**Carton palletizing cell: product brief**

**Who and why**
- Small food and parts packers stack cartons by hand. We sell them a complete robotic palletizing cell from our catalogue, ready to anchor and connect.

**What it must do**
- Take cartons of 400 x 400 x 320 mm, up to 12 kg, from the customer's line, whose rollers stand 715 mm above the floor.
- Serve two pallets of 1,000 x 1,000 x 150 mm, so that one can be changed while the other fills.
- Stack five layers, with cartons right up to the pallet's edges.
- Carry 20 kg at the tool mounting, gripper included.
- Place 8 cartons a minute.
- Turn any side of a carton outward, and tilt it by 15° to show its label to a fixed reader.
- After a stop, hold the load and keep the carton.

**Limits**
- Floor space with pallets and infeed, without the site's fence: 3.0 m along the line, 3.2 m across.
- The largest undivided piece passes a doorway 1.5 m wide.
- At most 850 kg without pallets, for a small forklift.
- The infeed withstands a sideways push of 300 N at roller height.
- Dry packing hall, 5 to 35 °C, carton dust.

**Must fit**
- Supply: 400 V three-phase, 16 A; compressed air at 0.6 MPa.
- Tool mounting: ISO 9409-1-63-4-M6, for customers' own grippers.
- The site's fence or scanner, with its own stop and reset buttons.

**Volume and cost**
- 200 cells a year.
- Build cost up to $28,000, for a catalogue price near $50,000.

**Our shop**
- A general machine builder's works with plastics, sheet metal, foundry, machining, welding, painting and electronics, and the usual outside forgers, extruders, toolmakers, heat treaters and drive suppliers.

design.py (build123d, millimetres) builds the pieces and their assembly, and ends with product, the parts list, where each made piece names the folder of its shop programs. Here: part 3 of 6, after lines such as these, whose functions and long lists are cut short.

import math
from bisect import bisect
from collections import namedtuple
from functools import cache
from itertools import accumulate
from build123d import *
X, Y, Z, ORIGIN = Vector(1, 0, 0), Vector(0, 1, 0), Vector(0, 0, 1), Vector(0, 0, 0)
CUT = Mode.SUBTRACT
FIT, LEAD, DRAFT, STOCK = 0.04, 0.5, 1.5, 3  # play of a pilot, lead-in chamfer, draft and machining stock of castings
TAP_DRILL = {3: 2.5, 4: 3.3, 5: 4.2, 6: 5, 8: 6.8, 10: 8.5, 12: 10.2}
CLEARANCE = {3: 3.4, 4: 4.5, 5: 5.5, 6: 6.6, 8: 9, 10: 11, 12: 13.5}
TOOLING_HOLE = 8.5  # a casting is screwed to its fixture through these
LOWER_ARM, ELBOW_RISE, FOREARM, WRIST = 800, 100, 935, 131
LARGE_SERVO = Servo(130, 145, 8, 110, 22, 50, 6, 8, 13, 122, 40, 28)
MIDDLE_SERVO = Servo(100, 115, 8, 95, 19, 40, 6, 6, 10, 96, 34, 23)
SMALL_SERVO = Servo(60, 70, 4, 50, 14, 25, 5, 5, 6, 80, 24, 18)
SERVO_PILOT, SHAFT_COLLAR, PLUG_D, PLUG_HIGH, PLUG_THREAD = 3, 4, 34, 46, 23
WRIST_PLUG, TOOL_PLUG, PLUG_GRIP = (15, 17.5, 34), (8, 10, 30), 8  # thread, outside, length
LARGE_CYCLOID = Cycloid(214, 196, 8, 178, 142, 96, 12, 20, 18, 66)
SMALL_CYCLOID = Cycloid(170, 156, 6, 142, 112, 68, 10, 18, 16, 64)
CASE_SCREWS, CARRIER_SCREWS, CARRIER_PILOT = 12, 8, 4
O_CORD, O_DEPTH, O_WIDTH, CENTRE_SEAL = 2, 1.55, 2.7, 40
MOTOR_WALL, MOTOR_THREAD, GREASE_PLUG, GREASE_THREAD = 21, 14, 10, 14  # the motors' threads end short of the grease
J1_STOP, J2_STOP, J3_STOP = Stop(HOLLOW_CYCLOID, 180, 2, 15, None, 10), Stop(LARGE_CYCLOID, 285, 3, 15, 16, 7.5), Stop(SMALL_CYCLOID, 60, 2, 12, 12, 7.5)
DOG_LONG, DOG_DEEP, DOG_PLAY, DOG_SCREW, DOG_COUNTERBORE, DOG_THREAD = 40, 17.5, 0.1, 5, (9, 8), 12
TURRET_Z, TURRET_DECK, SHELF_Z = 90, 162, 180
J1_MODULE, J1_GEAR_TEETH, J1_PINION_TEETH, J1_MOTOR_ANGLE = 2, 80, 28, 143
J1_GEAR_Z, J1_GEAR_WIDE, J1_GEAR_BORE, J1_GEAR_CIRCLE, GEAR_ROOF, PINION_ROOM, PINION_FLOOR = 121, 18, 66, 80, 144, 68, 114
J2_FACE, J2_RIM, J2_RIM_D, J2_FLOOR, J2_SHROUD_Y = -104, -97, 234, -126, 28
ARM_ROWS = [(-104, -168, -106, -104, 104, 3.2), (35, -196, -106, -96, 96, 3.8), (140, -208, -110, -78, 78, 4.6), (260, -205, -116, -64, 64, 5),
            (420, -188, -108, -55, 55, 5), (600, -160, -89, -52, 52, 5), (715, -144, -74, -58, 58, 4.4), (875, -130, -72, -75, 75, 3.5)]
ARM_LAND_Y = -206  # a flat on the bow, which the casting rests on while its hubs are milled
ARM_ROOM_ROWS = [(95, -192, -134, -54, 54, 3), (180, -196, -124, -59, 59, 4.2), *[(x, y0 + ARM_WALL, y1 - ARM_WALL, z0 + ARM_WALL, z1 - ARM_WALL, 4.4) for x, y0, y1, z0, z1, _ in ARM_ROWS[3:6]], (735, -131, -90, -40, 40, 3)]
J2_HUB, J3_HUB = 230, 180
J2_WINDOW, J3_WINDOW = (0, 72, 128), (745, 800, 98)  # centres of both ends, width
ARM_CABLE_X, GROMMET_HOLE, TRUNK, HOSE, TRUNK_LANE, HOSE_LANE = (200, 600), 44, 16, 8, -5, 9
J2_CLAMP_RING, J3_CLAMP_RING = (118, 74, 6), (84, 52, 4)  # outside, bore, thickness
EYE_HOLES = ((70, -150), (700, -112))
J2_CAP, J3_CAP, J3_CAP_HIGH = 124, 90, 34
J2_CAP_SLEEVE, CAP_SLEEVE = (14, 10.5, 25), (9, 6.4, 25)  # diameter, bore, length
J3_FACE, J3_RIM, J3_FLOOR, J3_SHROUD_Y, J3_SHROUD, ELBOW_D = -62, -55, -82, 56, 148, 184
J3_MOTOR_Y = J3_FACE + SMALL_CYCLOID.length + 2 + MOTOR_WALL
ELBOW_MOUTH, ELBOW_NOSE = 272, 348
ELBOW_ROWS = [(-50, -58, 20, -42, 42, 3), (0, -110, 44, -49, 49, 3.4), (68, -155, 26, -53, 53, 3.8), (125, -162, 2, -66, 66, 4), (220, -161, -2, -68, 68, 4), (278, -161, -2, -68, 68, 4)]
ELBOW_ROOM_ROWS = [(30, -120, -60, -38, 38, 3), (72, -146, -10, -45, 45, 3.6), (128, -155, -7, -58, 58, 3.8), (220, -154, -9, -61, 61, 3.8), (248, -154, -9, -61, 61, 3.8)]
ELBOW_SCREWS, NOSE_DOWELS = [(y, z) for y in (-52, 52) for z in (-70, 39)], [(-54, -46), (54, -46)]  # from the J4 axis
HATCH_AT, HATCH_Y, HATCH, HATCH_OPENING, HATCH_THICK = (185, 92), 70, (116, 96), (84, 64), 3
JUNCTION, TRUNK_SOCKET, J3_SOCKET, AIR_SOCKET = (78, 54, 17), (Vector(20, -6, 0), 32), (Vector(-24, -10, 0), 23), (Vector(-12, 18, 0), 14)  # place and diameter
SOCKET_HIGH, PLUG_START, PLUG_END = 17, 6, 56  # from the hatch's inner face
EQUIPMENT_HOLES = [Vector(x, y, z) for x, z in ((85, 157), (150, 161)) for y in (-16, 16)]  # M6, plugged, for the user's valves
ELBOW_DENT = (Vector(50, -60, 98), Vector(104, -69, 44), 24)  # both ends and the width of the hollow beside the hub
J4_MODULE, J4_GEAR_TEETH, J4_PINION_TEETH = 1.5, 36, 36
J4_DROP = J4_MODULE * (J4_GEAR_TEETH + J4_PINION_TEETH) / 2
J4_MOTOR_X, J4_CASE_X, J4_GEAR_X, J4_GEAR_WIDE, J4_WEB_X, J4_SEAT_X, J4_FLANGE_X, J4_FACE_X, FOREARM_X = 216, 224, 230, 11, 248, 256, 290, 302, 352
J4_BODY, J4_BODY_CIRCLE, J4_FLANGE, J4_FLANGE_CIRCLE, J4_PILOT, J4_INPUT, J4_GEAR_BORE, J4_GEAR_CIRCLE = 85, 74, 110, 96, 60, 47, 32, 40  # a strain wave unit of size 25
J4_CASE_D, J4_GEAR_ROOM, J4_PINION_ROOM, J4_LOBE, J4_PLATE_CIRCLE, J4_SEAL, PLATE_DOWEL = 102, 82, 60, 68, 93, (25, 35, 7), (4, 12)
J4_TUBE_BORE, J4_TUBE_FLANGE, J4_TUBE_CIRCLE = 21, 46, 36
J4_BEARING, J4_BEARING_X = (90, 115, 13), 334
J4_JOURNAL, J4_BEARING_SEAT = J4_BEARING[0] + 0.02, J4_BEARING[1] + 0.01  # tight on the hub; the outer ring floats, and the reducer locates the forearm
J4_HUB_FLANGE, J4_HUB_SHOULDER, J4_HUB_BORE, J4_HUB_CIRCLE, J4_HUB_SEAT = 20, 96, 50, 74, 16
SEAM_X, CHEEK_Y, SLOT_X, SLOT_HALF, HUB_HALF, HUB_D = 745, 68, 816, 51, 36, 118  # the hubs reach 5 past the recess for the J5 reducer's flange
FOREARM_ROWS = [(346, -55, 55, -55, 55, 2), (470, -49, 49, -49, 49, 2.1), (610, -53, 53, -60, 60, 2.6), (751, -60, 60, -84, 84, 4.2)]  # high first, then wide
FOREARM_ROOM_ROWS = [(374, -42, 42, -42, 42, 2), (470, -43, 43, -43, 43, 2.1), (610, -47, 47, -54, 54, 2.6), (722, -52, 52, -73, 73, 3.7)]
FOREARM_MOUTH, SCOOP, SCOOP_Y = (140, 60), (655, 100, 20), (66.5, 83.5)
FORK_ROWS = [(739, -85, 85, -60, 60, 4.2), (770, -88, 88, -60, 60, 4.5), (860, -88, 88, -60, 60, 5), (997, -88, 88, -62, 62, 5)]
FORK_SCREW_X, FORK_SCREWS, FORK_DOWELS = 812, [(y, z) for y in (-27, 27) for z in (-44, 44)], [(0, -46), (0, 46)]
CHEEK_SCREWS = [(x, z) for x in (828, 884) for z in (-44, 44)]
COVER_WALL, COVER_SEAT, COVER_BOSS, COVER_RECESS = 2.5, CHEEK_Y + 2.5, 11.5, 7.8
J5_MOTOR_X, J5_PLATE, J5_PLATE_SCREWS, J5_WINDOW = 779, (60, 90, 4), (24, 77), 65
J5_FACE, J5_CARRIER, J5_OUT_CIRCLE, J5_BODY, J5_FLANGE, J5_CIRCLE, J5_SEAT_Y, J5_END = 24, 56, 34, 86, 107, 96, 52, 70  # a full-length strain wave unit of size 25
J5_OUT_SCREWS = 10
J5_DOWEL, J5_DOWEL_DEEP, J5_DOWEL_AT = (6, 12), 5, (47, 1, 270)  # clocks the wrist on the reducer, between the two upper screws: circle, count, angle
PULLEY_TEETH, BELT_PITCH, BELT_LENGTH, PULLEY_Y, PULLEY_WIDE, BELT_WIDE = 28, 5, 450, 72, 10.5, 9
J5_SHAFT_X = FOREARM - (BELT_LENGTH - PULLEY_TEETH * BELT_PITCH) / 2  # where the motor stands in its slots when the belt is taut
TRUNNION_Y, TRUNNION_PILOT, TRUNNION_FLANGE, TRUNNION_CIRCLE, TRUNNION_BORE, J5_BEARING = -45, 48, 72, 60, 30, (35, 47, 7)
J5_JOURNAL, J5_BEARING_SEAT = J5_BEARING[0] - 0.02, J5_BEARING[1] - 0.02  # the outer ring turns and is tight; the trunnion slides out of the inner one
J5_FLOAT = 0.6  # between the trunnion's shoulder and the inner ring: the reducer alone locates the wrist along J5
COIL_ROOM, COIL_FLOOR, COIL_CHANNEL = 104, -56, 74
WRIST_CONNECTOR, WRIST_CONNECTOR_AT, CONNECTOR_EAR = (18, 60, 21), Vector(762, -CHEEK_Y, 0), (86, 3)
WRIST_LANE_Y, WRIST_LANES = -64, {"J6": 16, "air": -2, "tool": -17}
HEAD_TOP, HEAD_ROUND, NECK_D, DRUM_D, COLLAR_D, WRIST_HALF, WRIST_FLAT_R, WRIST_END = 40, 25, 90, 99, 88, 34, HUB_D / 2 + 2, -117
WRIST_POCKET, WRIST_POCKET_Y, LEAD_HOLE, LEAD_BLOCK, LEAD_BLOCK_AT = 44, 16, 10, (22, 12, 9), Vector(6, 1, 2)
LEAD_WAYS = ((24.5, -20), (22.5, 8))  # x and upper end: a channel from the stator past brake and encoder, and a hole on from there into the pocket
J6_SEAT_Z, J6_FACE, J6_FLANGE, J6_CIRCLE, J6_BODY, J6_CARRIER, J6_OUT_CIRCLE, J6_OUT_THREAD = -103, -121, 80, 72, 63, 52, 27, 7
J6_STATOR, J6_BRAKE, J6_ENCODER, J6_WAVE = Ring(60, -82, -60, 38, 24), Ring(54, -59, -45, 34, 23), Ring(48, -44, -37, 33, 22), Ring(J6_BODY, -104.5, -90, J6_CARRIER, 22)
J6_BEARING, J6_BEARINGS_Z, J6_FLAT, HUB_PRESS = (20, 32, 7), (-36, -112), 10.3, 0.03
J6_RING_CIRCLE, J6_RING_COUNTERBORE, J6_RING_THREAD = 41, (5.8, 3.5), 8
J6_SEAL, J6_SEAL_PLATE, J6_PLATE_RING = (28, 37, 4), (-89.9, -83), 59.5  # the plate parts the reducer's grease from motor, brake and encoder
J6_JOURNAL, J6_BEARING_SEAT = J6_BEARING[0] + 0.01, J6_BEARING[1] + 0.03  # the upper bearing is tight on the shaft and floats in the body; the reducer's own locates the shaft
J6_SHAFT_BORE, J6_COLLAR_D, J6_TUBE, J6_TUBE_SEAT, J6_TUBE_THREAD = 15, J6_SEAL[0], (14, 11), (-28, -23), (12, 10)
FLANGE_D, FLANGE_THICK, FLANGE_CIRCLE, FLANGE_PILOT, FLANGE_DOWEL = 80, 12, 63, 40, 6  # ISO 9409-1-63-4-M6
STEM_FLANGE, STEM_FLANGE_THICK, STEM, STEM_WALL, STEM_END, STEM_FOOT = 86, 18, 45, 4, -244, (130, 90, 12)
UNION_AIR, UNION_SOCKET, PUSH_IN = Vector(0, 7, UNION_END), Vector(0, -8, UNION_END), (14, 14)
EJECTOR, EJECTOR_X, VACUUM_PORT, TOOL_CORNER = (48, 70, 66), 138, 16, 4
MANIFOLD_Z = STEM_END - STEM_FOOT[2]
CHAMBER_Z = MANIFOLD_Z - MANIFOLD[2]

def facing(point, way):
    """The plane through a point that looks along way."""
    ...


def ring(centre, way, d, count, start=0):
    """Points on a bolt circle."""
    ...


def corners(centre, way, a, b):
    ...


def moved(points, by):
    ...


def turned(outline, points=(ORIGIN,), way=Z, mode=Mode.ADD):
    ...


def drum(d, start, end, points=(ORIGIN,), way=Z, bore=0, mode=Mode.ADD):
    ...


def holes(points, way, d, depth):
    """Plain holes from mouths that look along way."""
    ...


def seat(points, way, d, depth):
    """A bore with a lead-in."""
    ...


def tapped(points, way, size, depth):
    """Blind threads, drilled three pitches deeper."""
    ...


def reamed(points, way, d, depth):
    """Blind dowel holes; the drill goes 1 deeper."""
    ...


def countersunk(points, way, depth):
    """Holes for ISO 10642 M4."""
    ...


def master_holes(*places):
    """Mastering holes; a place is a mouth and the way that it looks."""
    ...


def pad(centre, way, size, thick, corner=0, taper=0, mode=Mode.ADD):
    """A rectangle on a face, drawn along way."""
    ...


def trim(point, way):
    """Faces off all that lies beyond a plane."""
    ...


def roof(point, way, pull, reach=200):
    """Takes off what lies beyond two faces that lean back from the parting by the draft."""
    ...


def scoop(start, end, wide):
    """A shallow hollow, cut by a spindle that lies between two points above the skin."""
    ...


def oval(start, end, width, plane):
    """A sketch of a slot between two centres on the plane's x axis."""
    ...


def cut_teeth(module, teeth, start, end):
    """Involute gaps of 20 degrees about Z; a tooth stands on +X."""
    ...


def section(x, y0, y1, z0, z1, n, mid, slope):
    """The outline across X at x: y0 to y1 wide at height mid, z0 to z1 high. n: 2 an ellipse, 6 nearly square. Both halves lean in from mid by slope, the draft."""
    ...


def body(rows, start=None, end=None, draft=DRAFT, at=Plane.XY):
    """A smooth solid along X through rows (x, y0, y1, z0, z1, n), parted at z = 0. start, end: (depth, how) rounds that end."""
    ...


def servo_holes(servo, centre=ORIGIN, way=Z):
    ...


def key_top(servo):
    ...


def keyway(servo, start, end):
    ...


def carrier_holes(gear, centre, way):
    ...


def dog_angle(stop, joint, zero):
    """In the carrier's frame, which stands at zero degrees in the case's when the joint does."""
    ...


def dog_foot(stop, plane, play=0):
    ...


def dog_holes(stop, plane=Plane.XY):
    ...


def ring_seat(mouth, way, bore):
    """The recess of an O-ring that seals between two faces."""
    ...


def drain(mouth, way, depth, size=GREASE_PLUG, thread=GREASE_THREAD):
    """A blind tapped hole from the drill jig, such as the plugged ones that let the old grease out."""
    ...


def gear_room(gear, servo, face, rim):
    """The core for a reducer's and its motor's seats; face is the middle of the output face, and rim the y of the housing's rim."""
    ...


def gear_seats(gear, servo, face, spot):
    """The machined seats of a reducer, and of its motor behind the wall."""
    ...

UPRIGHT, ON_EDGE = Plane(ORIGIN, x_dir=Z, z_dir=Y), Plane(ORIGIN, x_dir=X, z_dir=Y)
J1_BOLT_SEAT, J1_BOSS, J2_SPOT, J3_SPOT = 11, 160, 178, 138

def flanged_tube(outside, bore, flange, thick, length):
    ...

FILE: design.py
def pinion_outline(servo, module, teeth, start, end):
    """A pinion on its motor's shaft, with teeth from start to end; the end washer bears 1 past the shaft."""
    hub, d, washer = servo.shaft + 16, module * (teeth + 2), servo.reach + 1
    recess = [(servo.shaft + 8, end), (servo.shaft + 8, washer)] if end > washer else []
    return [(servo.shaft + 1, SHAFT_COLLAR), (hub - 1, SHAFT_COLLAR), (hub, SHAFT_COLLAR + 0.5), (hub, start), (d, start), (d, end - 1), (d - 2, end), *recess, (servo.shaft, washer), (servo.shaft, SHAFT_COLLAR + 0.5)]


J1_PINION = (LARGE_SERVO, J1_MODULE, J1_PINION_TEETH, SHELF_Z - J1_GEAR_Z - J1_GEAR_WIDE - 2, SHELF_Z - J1_GEAR_Z + 2)
J4_PINION = (SMALL_SERVO, J4_MODULE, J4_PINION_TEETH, J4_GEAR_X - J4_MOTOR_X - 1, SMALL_SERVO.reach + 1)


def pinion(servo, module, teeth, start, end):
    turned(pinion_outline(servo, module, teeth, start, end))
    cut_teeth(module, teeth, start, end)
    keyway(servo, SHAFT_COLLAR, servo.reach + 1)


def make_j1_pinion():
    with BuildPart() as gear:
        pinion(*J1_PINION)
    return gear.part


# ---------------------------------------------------------------- lower arm: x from J2 to J3

J3_AXIS = X * LOWER_ARM
J2_HUB_Y, J3_HUB_Y, J2_SEAT, J3_SEAT, GROMMET_BOSS = J2_FACE + CARRIER_PILOT, J3_FACE + CARRIER_PILOT, 120, 92, 62
GROMMET_SEATS = [Vector(ARM_CABLE_X[0], -108, 0), Vector(ARM_CABLE_X[1], -83, 0)]
GROMMET_WALL, GROMMET_DEEP = 10, 26
ARM_TOOLING = [Vector(x, y, s * z) for x, y, z in ((121, -100, 28), (702, -65, 20)) for s in (-1, 1)]
ARM_MASTERS = [(Vector(0, -110, -J2_HUB / 2), -Z), (J3_AXIS + Vector(0, -66, J3_HUB / 2), Z)]
DOG_SEATS = [(stop, Plane(facing(hub, Y).location * Rot(0, 0, dog_angle(stop, joint, zero))))
             for stop, joint, zero, hub in ((J2_STOP, "J2", -90, Y * J2_HUB_Y), (J3_STOP, "J3", -180, J3_AXIS + Y * J3_HUB_Y))]


@cache
def lower_arm_form():
    """As cast, parted at z = 0."""
    bosses = []
    for centre, d, face, back, far in ((ORIGIN, J2_HUB, J2_HUB_Y, 36, 66), (J3_AXIS, J3_HUB, J3_HUB_Y, 30, 54), *[(X * p.X, GROMMET_BOSS, p.Y - 1, 8, 13) for p in GROMMET_SEATS]):
        with BuildPart() as boss:
            turned([(0, face + 6), (d, face + 6), (d, face - back), (d - 2 * (far - back), face - far), (0, face - far)], [centre], Y)
            roof(centre + Y * (face + 4.5), Y, Z)
        bosses.append(boss.part)
    with BuildPart() as form:
        add(body(ARM_ROWS, start=(ARM_ROWS[0][4], "y"), end=(ARM_ROWS[-1][4], "y")))
        add(bosses)
    return form.part


@cache
def lower_arm_core():
    """The room inside, held by the two windows."""
    with BuildPart() as core:
        add(body(ARM_ROOM_ROWS))
        extrude(oval(*J2_WINDOW, Plane.XZ.offset(STOCK - J2_FLOOR)), 130)
        extrude(oval(*J3_WINDOW, Plane.XZ.offset(STOCK - J3_FLOOR)), 110)
    return core.part

def make_lower_arm():
    with BuildPart() as arm:
        add(lower_arm_form())
        add(lower_arm_core(), mode=CUT)
        trim(Y * ARM_LAND_Y, -Y)
        for centre, gear, hub, face, floor, spot, plug in ((ORIGIN, LARGE_CYCLOID, J2_HUB, J2_HUB_Y, J2_FLOOR, J2_SEAT, 10), (J3_AXIS, SMALL_CYCLOID, J3_HUB, J3_HUB_Y, J3_FLOOR, J3_SEAT, 6)):
            holes([centre + Y * face], -Y, hub + 4, 10)
            seat([centre + Y * face], Y, gear.carrier, CARRIER_PILOT)
            ring_seat(centre + Y * (face - CARRIER_PILOT), Y, CENTRE_SEAL)
            holes([centre + Y * floor], Y, spot, 2 * STOCK)
            holes(carrier_holes(gear, centre + Y * face, Y), Y, CLEARANCE[gear.out_screw], face - floor)
            holes([centre + Y * face], Y, plug, face - floor)
        holes(GROMMET_SEATS, -Y, GROMMET_BOSS + 4, 8)
        holes(GROMMET_SEATS, Y, GROMMET_HOLE, GROMMET_DEEP)
        holes(ARM_TOOLING, Y, TOOLING_HOLE, 40)
        holes([Vector(x, y, 110) for x, y in EYE_HOLES], Z, 12, 220)  # for the lifting pin
        for stop, plane in DOG_SEATS:
            floor = plane.offset(-DOG_DEEP)
            extrude(dog_foot(stop, floor, DOG_PLAY), DOG_DEEP, dir=Y, mode=CUT)
            for mouth in dog_holes(stop, floor):
                drain(mouth, Y, DOG_THREAD + 3, DOG_SCREW, DOG_THREAD)
        master_holes(*ARM_MASTERS)
    return arm.part


def clamp_ring(gear, size):
    """Spreads the carrier screws' preload, which the cast aluminium wouldn't bear under their heads; it is blackened, so that no paint lies in the joint."""
    outside, bore, thick = size
    drum(outside, 0, thick, bore=bore)
    holes(carrier_holes(gear, ORIGIN, Z), -Z, CLEARANCE[gear.out_screw], thick)


def make_j2_clamp_ring():
    with BuildPart() as plate:
        clamp_ring(LARGE_CYCLOID, J2_CLAMP_RING)
    return plate.part


def make_j3_clamp_ring():
    with BuildPart() as plate:
        clamp_ring(SMALL_CYCLOID, J3_CLAMP_RING)
    return plate.part


def make_j2_cap():
    """Covers the carrier's screws in the lower window; z = 0 is the window's floor."""
    d, (sleeve, _, high) = J2_CAP, J2_CAP_SLEEVE
    with BuildPart() as cap:
        turned([(d - 4, STOCK + 1), (d, STOCK + 1), (d, high - 3), (d - 6, high, -3), (sleeve + 0.2, high), (sleeve + 0.2, 0), (sleeve + 6, 0), (sleeve + 6, high - 3), (d - 4, high - 3)])
    return cap.part


def make_j3_cap():
    """Covers the carrier's screws in the upper window; z = 0 is the window's floor."""
    d, high = J3_CAP, J3_CAP_HIGH
    with BuildPart() as cap:
        turned([(d - 4, 0), (d, 0), (d, high - 9), (d - 18, high, -9), (50, high), (40, high - 9), (CAP_SLEEVE[0] + 0.2, high - 9), (CAP_SLEEVE[0] + 0.2, 0), (14, 0), (14, high - 12), (43, high - 12), (53, high - 3), (d - 18, high - 3), (d - 4, high - 11)])
    return cap.part


# ---------------------------------------------------------------- elbow: x along the forearm, from J3

J4_LINE = Z * ELBOW_RISE
HATCH_CENTRE = Vector(HATCH_AT[0], HATCH_Y, HATCH_AT[1])
HATCH_SCREWS = corners(ORIGIN, Z, HATCH[0] - 18, HATCH[1] - 18)
SOCKETS, JUNCTION_SCREWS = (TRUNK_SOCKET, J3_SOCKET, AIR_SOCKET), [Vector(-32, 20, 0), Vector(32, 20, 0), Vector(-2, -21, 0)]
J3_CABLE = 9
ELBOW_MASTERS = [(Vector(1 - ELBOW_D / 2, -20, 0), -X)]
J3_DRAIN = (Vector(-ELBOW_D / 2, J3_MOTOR_Y - MOTOR_WALL, 0), -X, (ELBOW_D - SMALL_CYCLOID.case) / 2 + 3)
J4_PINION_AT = Z * -J4_DROP
J4_PLATE_SCREWS, J4_PLATE_DOWELS = ([Vector(0, J4_PLATE_CIRCLE / 2, 0).rotate(Axis.X, angle) for angle in angles] for angles in ((-12, 39, 90, 141, 192), (13.5, 166.5)))
J4_MOTOR_HOLES = sorted(servo_holes(SMALL_SERVO, J4_PINION_AT, X), key=lambda p: p.Z)  # the lower two go on through the plate into the case


def j4_outline(plane, grow=0):
    """The gear case's body: round the reducer, with a lobe for the motor."""
    with BuildSketch() as outline:
        Circle(J4_CASE_D / 2 + grow)
        with Locations((0, -J4_DROP)):
            RectangleRounded(J4_LOBE + 2 * grow, J4_LOBE + 2 * grow, 8 + grow)
        fillet([v for v in outline.vertices() if abs(math.hypot(v.X, v.Y) - J4_CASE_D / 2 - grow) < 0.01 and v.Y < -1], 11 - grow)
    return plane * outline.sketch


@cache
def elbow_form():
    """As cast, parted at y = 0."""
    low, high = J3_RIM - STOCK, J3_SHROUD_Y
    with BuildPart() as form:
        add(body(ELBOW_ROWS, at=ON_EDGE))
        roof(X * (ELBOW_MOUTH + 4) + J4_LINE, X, Y)
        turned([(0, low), (ELBOW_D - 3, low), (ELBOW_D, 0), (ELBOW_D - 2.6, high - 8), (ELBOW_D - 18, high, -8), (0, high)], way=Y)
        pad(HATCH_CENTRE - Y * 16, Y, [size + 4 for size in HATCH], 16 + STOCK, 12, 5)
        scoop(*ELBOW_DENT)
    return form.part


@cache
def elbow_core():
    """The box's room, held at its mouth and at the hatch."""
    with BuildPart() as core:
        add(body(ELBOW_ROOM_ROWS, at=ON_EDGE))
        drum(ELBOW_D + 4, -80, 80, way=Y, mode=CUT)
        extrude(j4_outline(facing(J4_LINE + X * (ELBOW_ROOM_ROWS[-1][0] - 4), X), 1.5), 70, dir=X)
        pad(HATCH_CENTRE - Y * 30, Y, HATCH_OPENING, 60, 12)
    return core.part


def j3_core():
    with BuildPart() as core:
        gear_room(SMALL_CYCLOID, MIDDLE_SERVO, Y * J3_FACE, J3_RIM)
        turned([(0, J3_MOTOR_Y + STOCK), (J3_SHROUD, J3_MOTOR_Y + STOCK), (J3_SHROUD, J3_SHROUD_Y), (J3_SHROUD - 4, J3_SHROUD_Y + 35), (0, J3_SHROUD_Y + 35)], way=Y)
    return core.part


def make_elbow_housing():
    with BuildPart() as housing:
        add(elbow_form())
        add([elbow_core(), j3_core()], mode=CUT)
        holes([Y * J3_RIM], Y, ELBOW_D + 2, 12)
        gear_seats(SMALL_CYCLOID, MIDDLE_SERVO, Y * J3_FACE, J3_SPOT)
        drain(*J3_DRAIN)
        trim(X * ELBOW_MOUTH, X)
        tapped([J4_LINE + Vector(ELBOW_MOUTH, y, z) for y, z in ELBOW_SCREWS], X, 6, 14)
        reamed([J4_LINE + Vector(ELBOW_MOUTH, y, z) for y, z in NOSE_DOWELS], X, FLANGE_DOWEL, 10)
        holes(moved(EQUIPMENT_HOLES, Z * 3), Z, 6, 16)
        master_holes(*ELBOW_MASTERS)
        trim(HATCH_CENTRE, Y)
        holes([facing(HATCH_CENTRE, Y).from_local_coords(p) for p in HATCH_SCREWS], Y, 4, 9)
        holes([facing(HATCH_CENTRE, Y).from_local_coords(p) for p in HATCH_SCREWS], Y, TAP_DRILL[4], 32)
    return housing.part


def make_elbow_hatch():
    with BuildPart() as hatch:
        pad(ORIGIN, Z, HATCH, HATCH_THICK, 10)
        holes(HATCH_SCREWS, -Z, CLEARANCE[4], HATCH_THICK)
        holes(JUNCTION_SCREWS, -Z, CLEARANCE[4], HATCH_THICK)
        for place_in_hatch, d in SOCKETS:
            holes([place_in_hatch], -Z, d + 0.5, HATCH_THICK)
    return hatch.part


def make_junction():
    """Connector block behind the hatch, where the trunk divides; its sockets for trunk, J3 cable and hose stand out through the hatch."""
    with BuildPart() as block:
        pad(ORIGIN, -Z, JUNCTION, JUNCTION[2], 3)
        for at, d in SOCKETS:
            drum(d, 0, SOCKET_HIGH, [at])
        holes(JUNCTION_SCREWS, Z, 4, 11)
    return block.part


def make_straight_plug(d):
    """A keyed plug whose ring nut screws onto a bulkhead's socket."""
    with BuildPart() as plug:
        turned([(d, PLUG_START), (d + 8, PLUG_START), (d + 8, 26), (d + 2, 28), (d + 2, PLUG_END - 10), (d - 6, PLUG_END), (0, PLUG_END), (0, SOCKET_HIGH), (d, SOCKET_HIGH)])
    return plug.part


# ---------------------------------------------------------------- J4, forearm and fork: x from J3, on the J4 axis

J5_AXIS, J5_MOTOR, J5_SHAFT = X * FOREARM, Vector(J5_MOTOR_X, CHEEK_Y, 0), Vector(J5_SHAFT_X, CHEEK_Y, 0)
J4_RECESS_X, NOSE_SEAT_X, J4_TUBE_END, J4_WAVE = J4_FLANGE_X - 7, ELBOW_NOSE - 7, J4_FACE_X + 6, 62
J4_SPLINE_SCREWS, J4_OUTPUT_SCREWS, J4_HUB_SCREWS = (J4_BODY_CIRCLE, 12, 15), (J4_FLANGE_CIRCLE, 8, 22.5), (J4_HUB_CIRCLE, 8, 0)  # circle, count, first angle
# Grease goes in on top of the nose, back through the wall and a notch into the gear's room, and out under the pinion to the nose's face
J4_GREASE_WAY, J4_GREASE_BORE, J4_GREASE_NOTCH, J4_PORT_X = Vector(J4_CASE_X, 20, 42), 4.5, (Vector(J4_CASE_X, 18, 38), 8, 5), (ELBOW_MOUTH + J4_RECESS_X) / 2
NOSE_TOP = -ELBOW_ROWS[-1][1] - ELBOW_RISE
J4_INLET = (Vector(J4_PORT_X, J4_GREASE_WAY.Y, NOSE_TOP), Z, NOSE_TOP - J4_GREASE_WAY.Z, 6, 9)
J4_DRAIN = (Vector(ELBOW_NOSE, 0, -77), X, ELBOW_NOSE - J4_WEB_X + 1)
CASE_MASTERS, FOREARM_MASTERS, FORK_MASTERS = [(Vector(J4_PORT_X, 0, NOSE_TOP), Z)], [(Vector(362, 0, 54), Z)], [(J5_AXIS + Vector(0, -42, HUB_D / 2), Z)]


def nose_outline(x):
    return Face(ON_EDGE.shift_origin(ORIGIN).location * section(x, *ELBOW_ROWS[-1][1:], 0, math.tan(math.radians(DRAFT)))).translate(-J4_LINE)


def make_j4_gear_case():
    nose = [Vector(ELBOW_NOSE, y, z) for y, z in ELBOW_SCREWS]
    with BuildPart() as case:
        extrude(nose_outline(ELBOW_MOUTH), ELBOW_NOSE - ELBOW_MOUTH, dir=X)
        extrude(j4_outline(facing(X * J4_CASE_X, X)), ELBOW_MOUTH - J4_CASE_X, dir=X)
        holes([X * ELBOW_NOSE], X, J4_FLANGE + 3, ELBOW_NOSE - J4_RECESS_X)
        seat([X * ELBOW_NOSE], X, J4_BEARING_SEAT, ELBOW_NOSE - J4_BEARING_X + 1)
        seat([X * J4_RECESS_X], X, J4_BODY, J4_RECESS_X - J4_SEAT_X)
        holes([X * J4_SEAT_X], X, J4_INPUT + 2, J4_SEAT_X - J4_WEB_X)
        holes([X * J4_CASE_X], -X, J4_GEAR_ROOM, J4_WEB_X - J4_CASE_X)
        holes([X * J4_CASE_X + J4_PINION_AT], -X, J4_PINION_ROOM, J4_WEB_X - J4_CASE_X)
        holes([X * J4_WEB_X + J4_PINION_AT], -X, 14, 3)
        holes(ring(X * J4_SEAT_X, X, *J4_SPLINE_SCREWS), X, CLEARANCE[4], J4_SEAT_X - J4_WEB_X)
        tapped(moved(J4_PLATE_SCREWS + J4_MOTOR_HOLES[:2], X * J4_CASE_X), -X, 4, 12)
        reamed(moved(J4_PLATE_DOWELS, X * J4_CASE_X), -X, PLATE_DOWEL[0], PLATE_DOWEL[1] / 2)
        reamed([Vector(ELBOW_MOUTH, y, z) for y, z in NOSE_DOWELS], -X, FLANGE_DOWEL + FIT / 2, 12)
        holes([J4_GREASE_WAY], -X, J4_GREASE_BORE, J4_PORT_X - J4_CASE_X)
        holes([J4_GREASE_NOTCH[0]], -X, *J4_GREASE_NOTCH[1:])
        drain(*J4_INLET)
        drain(*J4_DRAIN)
        master_holes(*CASE_MASTERS)
        holes(nose, X, 11, ELBOW_NOSE - NOSE_SEAT_X)
        holes(nose, X, CLEARANCE[6], ELBOW_NOSE - ELBOW_MOUTH)
    return case.part


def make_j4_motor_plate():
    face, thick = X * J4_MOTOR_X, J4_CASE_X - J4_MOTOR_X
    with BuildPart() as plate:
        extrude(j4_outline(facing(face, X)), thick, dir=X)
        seat([face], -X, J4_SEAL[1], J4_SEAL[2])
        holes([face], -X, J4_SEAL[0] + 5, thick)
        seat([face + J4_PINION_AT], -X, SMALL_SERVO.pilot, thick)
        holes(moved(J4_MOTOR_HOLES[2:], face), -X, SMALL_SERVO.screw, thick)
        holes(moved(J4_PLATE_SCREWS + J4_MOTOR_HOLES[:2], face), -X, CLEARANCE[4], thick)
        holes(moved(J4_PLATE_DOWELS, face), -X, PLATE_DOWEL[0] + FIT / 2, thick)
    return plate.part


J4_GEAR_D = J4_MODULE * (J4_GEAR_TEETH + 2)
J4_GEAR_OUTLINE = [(J4_GEAR_BORE, 0), (J4_GEAR_D - 2, 0), (J4_GEAR_D, 1), (J4_GEAR_D, J4_GEAR_WIDE), (J4_GEAR_BORE + 1, J4_GEAR_WIDE), (J4_GEAR_BORE, J4_GEAR_WIDE - 0.5)]


def make_j4_gear():
    with BuildPart() as gear:
        turned(J4_GEAR_OUTLINE)
        cut_teeth(J4_MODULE, J4_GEAR_TEETH, 0, J4_GEAR_WIDE)
        holes(ring(ORIGIN, Z, J4_GEAR_CIRCLE, 6), -Z, CLEARANCE[3], J4_GEAR_WIDE)
    return gear.part


def make_j4_pinion():
    with BuildPart() as gear:
        pinion(*J4_PINION)
    return gear.part


def make_j4_spline():
    """The reducer's fixed part, along Z."""
    with BuildPart() as spline:
        drum(J4_BODY - FIT, J4_SEAT_X, J4_FLANGE_X - 0.1, bore=J4_WAVE + 0.2)
        holes(ring(Z * J4_SEAT_X, Z, *J4_SPLINE_SCREWS), -Z, 4, 12)
    return spline.part


def make_j4_output():
    with BuildPart() as output:
        drum(J4_FLANGE, J4_FLANGE_X, J4_FACE_X, bore=J4_SEAL[0])
        drum(J4_PILOT - FIT, J4_FACE_X, J4_FACE_X + 3, bore=J4_SEAL[0])
        holes(ring(Z * J4_FACE_X, Z, *J4_OUTPUT_SCREWS), Z, CLEARANCE[5], J4_FACE_X - J4_FLANGE_X)
        holes(ring(Z * (J4_FACE_X + 3), Z, J4_TUBE_CIRCLE, 3), Z, 3, 9)
    return output.part


J4_HUB_OUTLINE = [(J4_PILOT + 1, J4_FACE_X), (J4_FLANGE, J4_FACE_X), (J4_FLANGE, J4_FACE_X + J4_HUB_FLANGE), (J4_HUB_SHOULDER, J4_FACE_X + J4_HUB_FLANGE + 4), (J4_HUB_SHOULDER, J4_BEARING_X),
                  (J4_JOURNAL, J4_BEARING_X), (J4_JOURNAL, FOREARM_X - 1), (J4_BEARING[0] - 1, FOREARM_X), (J4_PILOT - FIT, FOREARM_X), (J4_PILOT - FIT, FOREARM_X + 3.5), (J4_PILOT - 1, FOREARM_X + 4),
                  (J4_HUB_BORE + 2, FOREARM_X + 4), (J4_HUB_BORE, FOREARM_X + 3), (J4_HUB_BORE, J4_FACE_X + 4), (J4_PILOT, J4_FACE_X + 4), (J4_PILOT, J4_FACE_X + 0.5)]


def make_j4_hub():
    """Between the reducer and the forearm, along Z; it is the journal of the bearing in the nose"""
    back = Z * J4_FACE_X
    with BuildPart() as hub:
        turned(J4_HUB_OUTLINE)
        tapped(ring(back, Z, *J4_OUTPUT_SCREWS), -Z, 5, 15)
        holes(ring(back, Z, *J4_HUB_SCREWS), -Z, 11, J4_HUB_SEAT)
        holes(ring(back, Z, *J4_HUB_SCREWS), -Z, CLEARANCE[6], FOREARM_X - J4_FACE_X)
    return hub.part


def make_j4_input():
    face = J4_GEAR_X + J4_GEAR_WIDE
    with BuildPart() as generator:
        turned([(J4_SEAL[0] + 2, face - 8), (J4_GEAR_BORE - FIT, face - 8), (J4_GEAR_BORE - FIT, face), (J4_INPUT, face), (J4_INPUT, J4_SEAT_X + 1), (J4_WAVE, J4_SEAT_X + 1), (J4_WAVE, J4_FLANGE_X - 1), (J4_SEAL[0] + 2, J4_FLANGE_X - 1)])
        holes(ring(Z * face, Z, J4_GEAR_CIRCLE, 6), -Z, 3, 8)
    return generator.part


J4_TUBE_OUTLINE = flanged_tube(J4_SEAL[0] - 0.1, J4_TUBE_BORE, J4_TUBE_FLANGE, 3, J4_TUBE_END - J4_MOTOR_X + 6)


def make_j4_cable_tube():
    with BuildPart() as tube:
        turned(J4_TUBE_OUTLINE)
        holes(ring(ORIGIN, Z, J4_TUBE_CIRCLE, 3), -Z, CLEARANCE[3], 3)
    return tube.part


@cache
def forearm_form():
    """As cast, parted at y = 0, with a shallow scoop in each side."""
    x, long, wide = SCOOP
    with BuildPart() as form:
        add(body(FOREARM_ROWS, at=ON_EDGE))
        roof(X * (FOREARM_X - 4), -X, Y)
        roof(X * (SEAM_X + 4), X, Y)
        for side in (-1, 1):
            scoop(Vector(x - long / 2, side * SCOOP_Y[0], 0), Vector(x + long / 2, side * SCOOP_Y[1], 0), wide)
    return form.part


@cache
def forearm_core():
    with BuildPart() as core:
        add(body(FOREARM_ROOM_ROWS, at=ON_EDGE))
        turned([(0, FOREARM_X - 48), (J4_PILOT - 2 * STOCK, FOREARM_X - 46), (J4_PILOT - 2 * STOCK, FOREARM_X + 30), (0, FOREARM_X + 30)], way=X)
        pad(X * (FOREARM_ROOM_ROWS[-1][0] - 3), X, FOREARM_MOUTH, 70, 20)
    return core.part


def make_forearm():
    with BuildPart() as forearm:
        add(forearm_form())
        add(forearm_core(), mode=CUT)
        trim(X * FOREARM_X, -X)
        seat([X * FOREARM_X], -X, J4_PILOT, FOREARM_ROOM_ROWS[0][0] + 1 - FOREARM_X)
        tapped(ring(X * FOREARM_X, X, *J4_HUB_SCREWS), -X, 6, 14)
        trim(X * SEAM_X, X)
        tapped([Vector(SEAM_X, y, z) for y, z in FORK_SCREWS], X, 6, 15)
        reamed([Vector(SEAM_X, y, z) for y, z in FORK_DOWELS], X, FLANGE_DOWEL, 10)
        master_holes(*FOREARM_MASTERS)
    return forearm.part


@cache
def fork_skin():
    return body(FORK_ROWS, end=(FORK_ROWS[-1][4], "y"))


def fork_slot(half):
    for way in (Z, -Z):
        pad(X * (SLOT_X + 100), way, (200, 2 * half), 70, 8, -DRAFT, CUT)


@cache
def fork_form():
    """As cast, parted at z = 0."""
    with BuildPart() as form:
        add(fork_skin())
        roof(X * (SEAM_X - 4), -X, Z)
        for side in (Y, -Y):
            roof(X * SLOT_X + side * (CHEEK_Y + 3.5), side, Z)
        fork_slot(SLOT_HALF)
        drum(HUB_D, -SLOT_HALF - 4, SLOT_HALF + 4, [J5_AXIS], Y)
        fork_slot(HUB_HALF)
    return form.part


def fork_core():
    """The window for the J5 motor."""
    with BuildPart() as core:
        pad(Vector(J5_MOTOR_X + J5_WINDOW / 2 - 60, -CHEEK_Y - 35, 0), Y, (120, J5_WINDOW), 2 * CHEEK_Y + 70, 4)
    return core.part


FORK_SPOT, FORK_SPOT_Z = (20, 84), 36


def fork_spot(way):
    """The floor of the notch that the heads of two fork screws sit in."""
    with BuildSketch(facing(X * (FORK_SCREW_X + FORK_SPOT[0] / 2) + way * FORK_SPOT_Z, way)) as outline:
        RectangleRounded(*FORK_SPOT, 6.5)
    return outline.sketch


def coil_channel():
    """The floor of the way from the motor's window to the spiral's room"""
    start = SLOT_X - 20
    with BuildSketch(facing(Vector((start + FOREARM) / 2, COIL_FLOOR, 0), -Y)) as outline:
        RectangleRounded(FOREARM - start, COIL_CHANNEL, 11)
    return outline.sketch


# Side, recess, its floor, pilot, and the circle, count and size of the screws
CHEEK_SEATS = {"trunnion": (-Y, TRUNNION_FLANGE + 8, -TRUNNION_Y, TRUNNION_PILOT, TRUNNION_CIRCLE, 4, 4), "reducer": (Y, J5_FLANGE + 1, J5_SEAT_Y, J5_BODY, J5_CIRCLE, 8, 5)}
WRIST_CONNECTOR_SCREWS = [WRIST_CONNECTOR_AT + Z * s * (CONNECTOR_EAR[0] / 2 - 5) for s in (-1, 1)]


def make_fork():
    seam = [Vector(SEAM_X, y, z) for y, z in FORK_SCREWS]
    with BuildPart() as fork:
        add(fork_form())
        add(fork_core(), mode=CUT)
        trim(X * SEAM_X, -X)
        for side in (Y, -Y):
            trim(X * SLOT_X + side * CHEEK_Y, side)
            holes([Vector(x, 0, z) + side * CHEEK_Y for x, z in CHEEK_SCREWS], side, 4, CHEEK_Y - SLOT_HALF + 1)
        for way in (Z, -Z):
            extrude(fork_spot(way), 40, mode=CUT)
        holes(seam, -X, CLEARANCE[6], SLOT_X - SEAM_X)
        reamed([Vector(SEAM_X, y, z) for y, z in FORK_DOWELS], -X, FLANGE_DOWEL + 0.02, 12)
        tapped(corners(J5_MOTOR, Y, *J5_PLATE_SCREWS), Y, 4, 10)
        for side, recess, floor, bore, circle, count, size in CHEEK_SEATS.values():
            mouth = J5_AXIS + side * floor
            holes([mouth], -side, recess, CHEEK_Y)
            seat([mouth], side, bore, floor - HUB_HALF + 1)
            holes(ring(mouth, Y, circle, count), side, size, floor - HUB_HALF + 1)
        holes([J5_AXIS + Y * COIL_FLOOR], Y, COIL_ROOM, CHEEK_Y)
        extrude(coil_channel(), CHEEK_Y, mode=CUT)
        tapped(WRIST_CONNECTOR_SCREWS, -Y, 4, 10)
        master_holes(*FORK_MASTERS)
    return fork.part


COVER_SCREWS_AT = [Vector(x, COVER_SEAT, z) for x, z in CHEEK_SCREWS]
COVER_TIP = Vector(FORK_ROWS[-1][0] - 0.6, CHEEK_Y, 0)


@cache
def cover_form():
    """The fork's skin beyond its +y cheek, with drafted ends and the screws' recesses."""
    with BuildPart() as form:
        add(fork_skin())
        trim(X * SLOT_X + Y * CHEEK_Y, -Y)
        trim(Vector(SEAM_X + 0.3, CHEEK_Y, 0), (-X).rotate(Axis.Z, -3))
        trim(COVER_TIP, X.rotate(Axis.Z, DRAFT))
        turned([(0, -COVER_WALL), (CLEARANCE[4], -COVER_WALL), (CLEARANCE[4], 0), (COVER_RECESS, 0), (COVER_RECESS + 1, 19), (0, 19)], COVER_SCREWS_AT, Y, CUT)
    return form.part


@cache
def cover_core():
    """The room under a cover, round its four bosses."""
    rows = [(x - COVER_WALL, y0 + COVER_WALL, y1 - COVER_WALL, z0 + COVER_WALL, z1 - COVER_WALL, n) for x, y0, y1, z0, z1, n in FORK_ROWS]
    with BuildPart() as core:
        add(body(rows, end=(rows[-1][4], "y")))
        trim(COVER_TIP - X * COVER_WALL, X.rotate(Axis.Z, DRAFT))
        turned([(0, -4), (COVER_BOSS, -4), (COVER_BOSS + 1.2, 19), (0, 19)], COVER_SCREWS_AT, Y, CUT)
    return core.part


def make_cheek_cover():
    with BuildPart() as cover:
        add(cover_form())
        add(cover_core(), mode=CUT)
    return cover.part


def make_j5_motor_plate():
    """Its slots let the motor tension the belt."""
    with BuildPart() as plate:
        pad(ORIGIN, Z, J5_PLATE, J5_PLATE[2], 6)
        holes([ORIGIN], -Z, SMALL_SERVO.pilot + 0.3, J5_PLATE[2])
        holes(servo_holes(SMALL_SERVO), -Z, SMALL_SERVO.screw, J5_PLATE[2])
        with BuildSketch():
            with GridLocations(*J5_PLATE_SCREWS, 2, 2):
                SlotCenterToCenter(3, CLEARANCE[4])
        extrude(amount=J5_PLATE[2], mode=CUT)
    return plate.part


PULLEY_D, PULLEY_GROOVE, BELT_BACK = round(PULLEY_TEETH * BELT_PITCH / math.pi - 1.14, 1), (3.2, 2.2), 1.7  # HTD 5M; a groove: width, depth


def make_pulley():
    """One flange, at z = 0. The two pulleys face opposite ways: they guide the belt, and let it slide on."""
    wide, deep = PULLEY_GROOVE
    with BuildPart() as pulley:
        drum(PULLEY_D, 0, PULLEY_WIDE, bore=SMALL_SERVO.shaft)
        holes(ring(ORIGIN, Z, PULLEY_D + wide - 2 * deep, PULLEY_TEETH), -Z, wide, PULLEY_WIDE)
        drum(PULLEY_D + 4, 0, 0.5, bore=SMALL_SERVO.shaft)
        keyway(SMALL_SERVO, 0, PULLEY_WIDE)
        holes([Z * PULLEY_WIDE / 2], X, 4, PULLEY_D)
    return pulley.part


def make_belt():
    with BuildPart() as belt:
        extrude(oval(J5_SHAFT_X, FOREARM, PULLEY_D + 2 * BELT_BACK, Plane.XY), BELT_WIDE)
        extrude(oval(J5_SHAFT_X, FOREARM, PULLEY_D, Plane.XY), BELT_WIDE, mode=CUT)
    return belt.part


J5_FLANGE_THICK, J5_CUP, J5_WAVE = 10, 66, 61


def make_j5_spline():
    """The reducer's fixed part; z is the distance from the wrist centre."""
    with BuildPart() as spline:
        turned([(J5_CARRIER + 0.1, HUB_HALF), (J5_BODY - FIT, HUB_HALF), (J5_BODY - FIT, J5_SEAT_Y), (J5_FLANGE, J5_SEAT_Y), (J5_FLANGE, J5_SEAT_Y + J5_FLANGE_THICK), (J5_BODY - 2, J5_SEAT_Y + J5_FLANGE_THICK),
                (J5_BODY - 2, J5_END), (20.1, J5_END), (20.1, J5_END - 4), (J5_CUP + 0.1, J5_END - 4), (J5_CUP + 0.1, HUB_HALF + 4), (J5_CARRIER + 0.1, HUB_HALF + 4)])
        holes(ring(Z * J5_SEAT_Y, Z, J5_CIRCLE, 8), -Z, CLEARANCE[5], J5_FLANGE_THICK)
    return spline.part


def make_j5_output():
    with BuildPart() as output:
        drum(J5_CARRIER - FIT, J5_FACE, J5_SEAT_Y)
        drum(J5_CUP - FIT, HUB_HALF + 4.1, J5_END - 4.1)
        drum(J5_WAVE + 0.2, J5_SEAT_Y - 1, J5_END, mode=CUT)
        holes(ring(Z * J5_FACE, Z, J5_OUT_CIRCLE, J5_OUT_SCREWS), -Z, 5, 11)
        reamed(ring(Z * J5_FACE, Z, *J5_DOWEL_AT), -Z, J5_DOWEL[0] + FIT, J5_DOWEL[1] - J5_DOWEL_DEEP + 1)
    return output.part


def make_j5_input():
    with BuildPart() as generator:
        drum(J5_WAVE, J5_SEAT_Y, J5_END - 5)
        drum(20, J5_SEAT_Y, PULLEY_Y)
        drum(SMALL_SERVO.shaft - 0.02, J5_SEAT_Y, PULLEY_Y + 10)
        pad(Vector(key_top(SMALL_SERVO) / 2, 0, PULLEY_Y + 1), Z, (key_top(SMALL_SERVO), SMALL_SERVO.key - 0.02), 8)
    return generator.part


TRUNNION_THICK = 4
_root, _nose = -TRUNNION_Y - WRIST_HALF - J5_FLOAT, -TRUNNION_Y - WRIST_HALF + J5_BEARING[2]
TRUNNION_OUTLINE = [(TRUNNION_BORE + 6, -TRUNNION_THICK), (TRUNNION_FLANGE, -TRUNNION_THICK), (TRUNNION_FLANGE, 0), (TRUNNION_PILOT - FIT, 0), (TRUNNION_PILOT - FIT, 7.5), (TRUNNION_PILOT - 1, 8), (J5_BEARING[0] + 3, 8), (J5_BEARING[0] + 3, _root),
                    (J5_JOURNAL, _root), (J5_JOURNAL, _nose - 0.5), (J5_BEARING[0] - 1, _nose), (TRUNNION_BORE + 2, _nose), (TRUNNION_BORE, _nose - 1), (TRUNNION_BORE, 1)]


def make_trunnion():
    with BuildPart() as trunnion:
        turned(TRUNNION_OUTLINE)
        holes(ring(ORIGIN, Z, TRUNNION_CIRCLE, 4), Z, CLEARANCE[4], TRUNNION_THICK)
    return trunnion.part

def make_trunnion_liner():
    """A slit snap bushing: its flared head and its barb lie in the two mouths of the bore."""
    d, bore = TRUNNION_BORE - 0.1, TRUNNION_BORE - 2
    with BuildPart() as liner:
        turned([(bore + 6, -TRUNNION_THICK), (d + 6, -TRUNNION_THICK), (d, 1), (d, _nose - 1), (d + 1.3, _nose - 0.3), (d + 1.3, _nose), (d - 0.6, _nose + 3), (bore, _nose + 3), (bore, 1)])
        for size in ((2 * d, 2), (2, 2 * d)):
            pad(Z * (_nose + 3), -Z, size, 14, mode=CUT)
    return liner.part


def wrist_port(name, side=1, out=0):
    """Where a line meets the wrist's connector: side 1 looks to the wrist, -1 to the elbow."""
    return Vector(WRIST_CONNECTOR_AT.X + side * (WRIST_CONNECTOR[0] / 2 + out), WRIST_LANE_Y, WRIST_LANES[name])


def make_wrist_connector():
    """A holder across the fork's window; the forearm's two sockets and a push-in reducer clip into it"""
    top = WRIST_CONNECTOR_AT - Y * 8
    with BuildPart() as holder:
        pad(top, Y, WRIST_CONNECTOR, WRIST_CONNECTOR[2], 2)
        pad(WRIST_CONNECTOR_AT, -Y, (WRIST_CONNECTOR[0] - 6, CONNECTOR_EAR[0]), CONNECTOR_EAR[1], 3)
        for name, d in (("J6", WRIST_PLUG[0]), ("air", PUSH_IN[0]), ("tool", TOOL_PLUG[0])):
            drum(d, 0, PLUG_GRIP + 1, [wrist_port(name)], X)
        holes(WRIST_CONNECTOR_SCREWS, Y, CLEARANCE[4], CONNECTOR_EAR[1])
    return holder.part


# ---------------------------------------------------------------- wrist body and J6: z from the wrist centre

J6_RINGS = (J6_STATOR, J6_BRAKE, J6_ENCODER)
J6_SHAFT_TOP, J6_BORE_END = J6_BEARINGS_Z[0] + J6_BEARING[2], J6_TUBE_SEAT[0]
WRIST_OUTLINE = [(0, HEAD_TOP), (NECK_D - 2 * HEAD_ROUND, HEAD_TOP), (NECK_D, HEAD_TOP - HEAD_ROUND, HEAD_ROUND), (NECK_D, -57), (DRUM_D, -64), (DRUM_D, -96), (COLLAR_D, -104), (COLLAR_D, WRIST_END),
                 (J6_FLANGE + 2, WRIST_END), (J6_FLANGE + 1, WRIST_END + 0.5), (J6_FLANGE + 1, J6_SEAT_Z), (J6_BODY + 1, J6_SEAT_Z), (J6_BODY, J6_SEAT_Z + 0.5), (J6_BODY, J6_SEAL_PLATE[1]),
                 (J6_STATOR.outside + 0.6, J6_SEAL_PLATE[1]), (J6_STATOR.outside, J6_STATOR.low), (J6_STATOR.outside, J6_STATOR.high),
                 *[p for below, r in zip(J6_RINGS, J6_RINGS[1:]) for p in ((r.outside + 1, below.high), (r.outside, below.high + 0.5), (r.outside, r.high))],
                 (J6_BEARING[1] + 1, J6_ENCODER.high), (J6_BEARING_SEAT, J6_ENCODER.high + 0.5), (J6_BEARING_SEAT, J6_BORE_END), (0, J6_BORE_END)]
J6_SPLINE_SCREWS, J6_TUBE_HOLE, J6_TUBE_WAY = (J6_CIRCLE, 12, 15), J6_TUBE[0] + 0.1, 14
J6_BRAKE_SCREWS, J6_ENCODER_SCREWS = (J6_RING_CIRCLE, 3, 60), (J6_RING_CIRCLE, 2, 90)
J6_RING_THREADS = [p for pattern in (J6_BRAKE_SCREWS, J6_ENCODER_SCREWS) for p in ring(Z * J6_ENCODER.high, Z, *pattern)]
WRIST_MASTERS = [(Vector(NECK_D / 2, 0, 10), X), (Vector(-DRUM_D / 2, 0, -88), -X)]


def make_wrist_body():
    with BuildPart() as wrist:
        turned(WRIST_OUTLINE)
        for side in (Y, -Y):
            holes([side * WRIST_HALF], -side, 2 * WRIST_FLAT_R, 20)
        seat([Y * WRIST_HALF], Y, J5_CARRIER, WRIST_HALF - J5_FACE)
        seat([Y * -WRIST_HALF], -Y, J5_BEARING_SEAT, J5_BEARING[2])
        holes([Y * WRIST_POCKET_Y], Y, WRIST_POCKET, WRIST_HALF + WRIST_POCKET_Y)
        holes(ring(Y * J5_FACE, Y, J5_OUT_CIRCLE, J5_OUT_SCREWS), Y, CLEARANCE[5], J5_FACE - WRIST_POCKET_Y)
        reamed(ring(Y * J5_FACE, Y, *J5_DOWEL_AT), Y, J5_DOWEL[0], J5_DOWEL_DEEP)
        holes([Y * J5_FACE], Y, 3, J5_FACE - WRIST_POCKET_Y)
        tapped(ring(Z * J6_SEAT_Z, Z, *J6_SPLINE_SCREWS), -Z, 3, 10)
        holes([Z * J6_BORE_END], -Z, J6_TUBE_HOLE, J6_TUBE_SEAT[1] - J6_BORE_END)
        holes([Z * J6_BORE_END], -Z, J6_TUBE[1], J6_TUBE_WAY)
        for x, end in LEAD_WAYS:
            holes([Vector(x, 0, J6_STATOR.high)], -Z, LEAD_HOLE, end - J6_STATOR.high)
        for mouth in J6_RING_THREADS:
            drain(mouth, -Z, J6_RING_THREAD + 2, 3, J6_RING_THREAD)
        master_holes(*WRIST_MASTERS)
    return wrist.part


def make_j6_ring(size, *patterns):
    """The fixed part of the frameless motor, brake or encoder; the first screws are its own, and others pass through it."""
    with BuildPart() as fixed:
        drum(size.outside - FIT, size.low, size.high, bore=size.hub + 0.6)
        for pattern in patterns:
            holes(ring(Z * size.low, Z, *pattern), -Z, CLEARANCE[3], size.high - size.low)
        if patterns:
            holes(ring(Z * size.low, Z, *patterns[0]), -Z, *J6_RING_COUNTERBORE)
    return fixed.part


def make_j6_lead_block():
    """The end of J6's cable, with a keyed socket each for the leads of motor, brake and encoder."""
    with BuildPart() as block:
        pad(LEAD_BLOCK_AT, Y, LEAD_BLOCK, LEAD_BLOCK[2], 2)
        drum(7, LEAD_BLOCK_AT.Y, WRIST_POCKET_Y, way=Y)
        holes([Y * WRIST_POCKET_Y], Y, CLEARANCE[3], WRIST_POCKET_Y)
        holes([Y * LEAD_BLOCK_AT.Y], -Y, *J6_RING_COUNTERBORE)
    return block.part


_low, _high = J6_SEAL_PLATE
J6_SEAL_Z = _low + 1 + J6_SEAL[2]
J6_SEAL_PLATE_OUTLINE = [(J6_CARRIER + 3, _low), (J6_BODY - 2 * O_DEPTH, _low), (J6_BODY - 2 * O_DEPTH, _low + O_WIDTH), (J6_BODY - FIT, _low + O_WIDTH), (J6_BODY - FIT, _high - 0.5), (J6_BODY - 0.6, _high),
                         (J6_SEAL[1] - 5, _high), (J6_SEAL[1] - 5, J6_SEAL_Z), (J6_SEAL[1], J6_SEAL_Z), (J6_SEAL[1], _low + 1.5), (J6_SEAL[1] + 0.6, _low + 1), (J6_CARRIER + 3, _low + 1)]


def make_j6_seal_plate():
    """Carries the shaft seal; the reducer holds it against a shoulder and shuts the step for its O-ring."""
    with BuildPart() as plate:
        turned(J6_SEAL_PLATE_OUTLINE)
    return plate.part


def make_j6_hub(size):
    """The turning part of the frameless motor, brake or encoder."""
    with BuildPart() as hub:
        drum(size.hub, size.low, size.high, bore=size.seat)
    return hub.part


# Each hub is pressed onto a step of its own, against the next larger one; the reducer slides on, over a flat. Diameter, lower and upper end
J6_SEATS = [(J6_BEARING[0] - FIT, J6_BEARINGS_Z[1], J6_BEARINGS_Z[1] + J6_BEARING[2]), (J6_WAVE.seat - FIT, J6_BEARINGS_Z[1] + J6_BEARING[2], J6_WAVE.high), (J6_COLLAR_D, J6_WAVE.high, J6_STATOR.low),
            *[(r.seat + HUB_PRESS, r.low, r.high + 1) for r in J6_RINGS], (J6_JOURNAL, J6_BEARINGS_Z[0], J6_SHAFT_TOP)]
_steps = [p for d, low, high in J6_SEATS for p in ((d, low), (d, high))]
J6_SHAFT_OUTLINE = [(J6_SHAFT_BORE, J6_BEARINGS_Z[1]), (J6_BEARING[0] - 1, J6_BEARINGS_Z[1]), (J6_SEATS[0][0], J6_BEARINGS_Z[1] + 0.5), *_steps[1:4],
                    (J6_COLLAR_D - 1, J6_WAVE.high), (J6_COLLAR_D, J6_WAVE.high + 1), *_steps[5:-1],
                    (J6_JOURNAL, J6_SHAFT_TOP - 0.5), (J6_BEARING[0] - 1, J6_SHAFT_TOP), (J6_SHAFT_BORE, J6_SHAFT_TOP)]


def make_j6_shaft():
    with BuildPart() as shaft:
        turned(J6_SHAFT_OUTLINE)
        pad(Vector(J6_FLAT + 5, 0, J6_WAVE.high), -Z, (10, 20), 16, mode=CUT)
    return shaft.part


J6_FLANGE_THICK = 8


def make_j6_spline():
    with BuildPart() as spline:
        drum(J6_BODY - FIT, WRIST_END + 1, J6_WAVE.high, bore=J6_CARRIER + 0.1)
        drum(J6_FLANGE, J6_SEAT_Z - J6_FLANGE_THICK, J6_SEAT_Z, bore=J6_BODY - 1)
        holes(ring(Z * J6_SEAT_Z, Z, *J6_SPLINE_SCREWS), Z, CLEARANCE[3], J6_FLANGE_THICK)
    return spline.part


def make_j6_output():
    """Its bore carries the motor shaft's lower bearing."""
    top = Z * (J6_BEARINGS_Z[1] + J6_BEARING[2])
    with BuildPart() as output:
        drum(J6_CARRIER - FIT, J6_FACE, top.Z, bore=J6_SHAFT_BORE)
        holes([top], Z, J6_BEARING[1], J6_BEARING[2])
        holes([top], Z, J6_BEARING[1] - 4, J6_BEARING[2] + 0.5)
        holes(ring(Z * J6_FACE, Z, J6_OUT_CIRCLE, 8), -Z, 4, J6_OUT_THREAD)
    return output.part


def make_j6_input():
    with BuildPart() as generator:
        add(make_j6_hub(J6_WAVE))
        pad(Vector(J6_FLAT + FIT / 2 + 5, 0, J6_WAVE.high), -Z, (10, 20), J6_WAVE.high - J6_WAVE.low)
    return generator.part


FLANGE_RECESS, FLANGE_WEB, FLANGE_BORE = 6, WRIST + J6_FACE, J6_TUBE[0] + 0.3
FLANGE_OUTLINE = [(FLANGE_PILOT + 1, 0), (FLANGE_D - 1, 0), (FLANGE_D, 0.5), (FLANGE_D, FLANGE_THICK), (J6_CARRIER + 1, FLANGE_THICK), (J6_CARRIER, FLANGE_THICK - 0.5), (J6_CARRIER, FLANGE_WEB),
                  (FLANGE_BORE + 1, FLANGE_WEB), (FLANGE_BORE, FLANGE_WEB - 0.5), (FLANGE_BORE, FLANGE_RECESS), (FLANGE_PILOT, FLANGE_RECESS), (FLANGE_PILOT, 0.5)]
FLANGE_SCREWS, FLANGE_PIN, FLANGE_FIXING = ring(ORIGIN, Z, FLANGE_CIRCLE, 4, 45), [X * FLANGE_CIRCLE / 2], ring(Z * FLANGE_RECESS, Z, J6_OUT_CIRCLE, 8)
FLANGE_MASTERS = [(Vector(-FLANGE_D / 2, 0, FLANGE_THICK / 2), -X)]


def make_tool_flange():
    """Its own screws are sunk, and leave the whole depth of the pilot free."""
    with BuildPart() as flange:
        turned(FLANGE_OUTLINE)
        countersunk(FLANGE_FIXING, -Z, FLANGE_THICK)
        holes(FLANGE_SCREWS, -Z, 6, FLANGE_THICK)
        holes(FLANGE_PIN, -Z, FLANGE_DOWEL + FIT / 2, FLANGE_THICK)
        master_holes(*FLANGE_MASTERS)
    return flange.part


J6_TUBE_FOOT = FLANGE_RECESS + 0.5  # above the flange's face
J6_TUBE_LENGTH = WRIST - J6_TUBE_FOOT + J6_TUBE_SEAT[1]


def make_j6_guard_tube():
    """Stands still in the wrist body and runs in the flange's bore; it keeps hose and cable off the spinning shaft, and the union's shaft screws into its foot, with thread locker."""
    with BuildPart() as tube:
        drum(J6_TUBE[0], 0, J6_TUBE_LENGTH, bore=J6_TUBE[1])
        holes([ORIGIN], -Z, *J6_TUBE_THREAD)
    return tube.part


# ---------------------------------------------------------------- vacuum tool: z from the flange

STEM_SOCKET, STEM_BORE, TOOL_WAY, DRIVER_HOLE = 4, 35, 30, 11
STEM_FLANGE_OUTLINE = [(STEM_BORE, 4), (FLANGE_PILOT - 1, 4), (FLANGE_PILOT - FIT, 3.5), (FLANGE_PILOT - FIT, 0), (STEM_FLANGE, 0), (STEM_FLANGE, 1 - STEM_FLANGE_THICK), (STEM_FLANGE - 2, -STEM_FLANGE_THICK),
                       (STEM + 0.3, -STEM_FLANGE_THICK), (STEM + 0.3, STEM_SOCKET - STEM_FLANGE_THICK), (STEM_BORE, STEM_SOCKET - STEM_FLANGE_THICK)]
STEM_LENGTH = STEM_SOCKET - STEM_FLANGE_THICK - STEM_END
STEM_SCREWS = corners(Z * STEM_END, Z, 104, 60)
MANIFOLD_ROOF, MANIFOLD_ROOM, MANIFOLD_MOUTH, MANIFOLD_SEAT, DOME = 10, (248, 100), 40, 7, 20
MANIFOLD_SCREWS = [Vector(x, y, MANIFOLD_Z) for x in (-115, 90) for y in (-60, 60)]
EJECTOR_AT = Vector(EJECTOR_X, 0, CHAMBER_Z)
EJECTOR_SCREWS = [EJECTOR_AT + Vector(10, EJECTOR[1] / 2 - 6) * s for s in (-1, 1)]
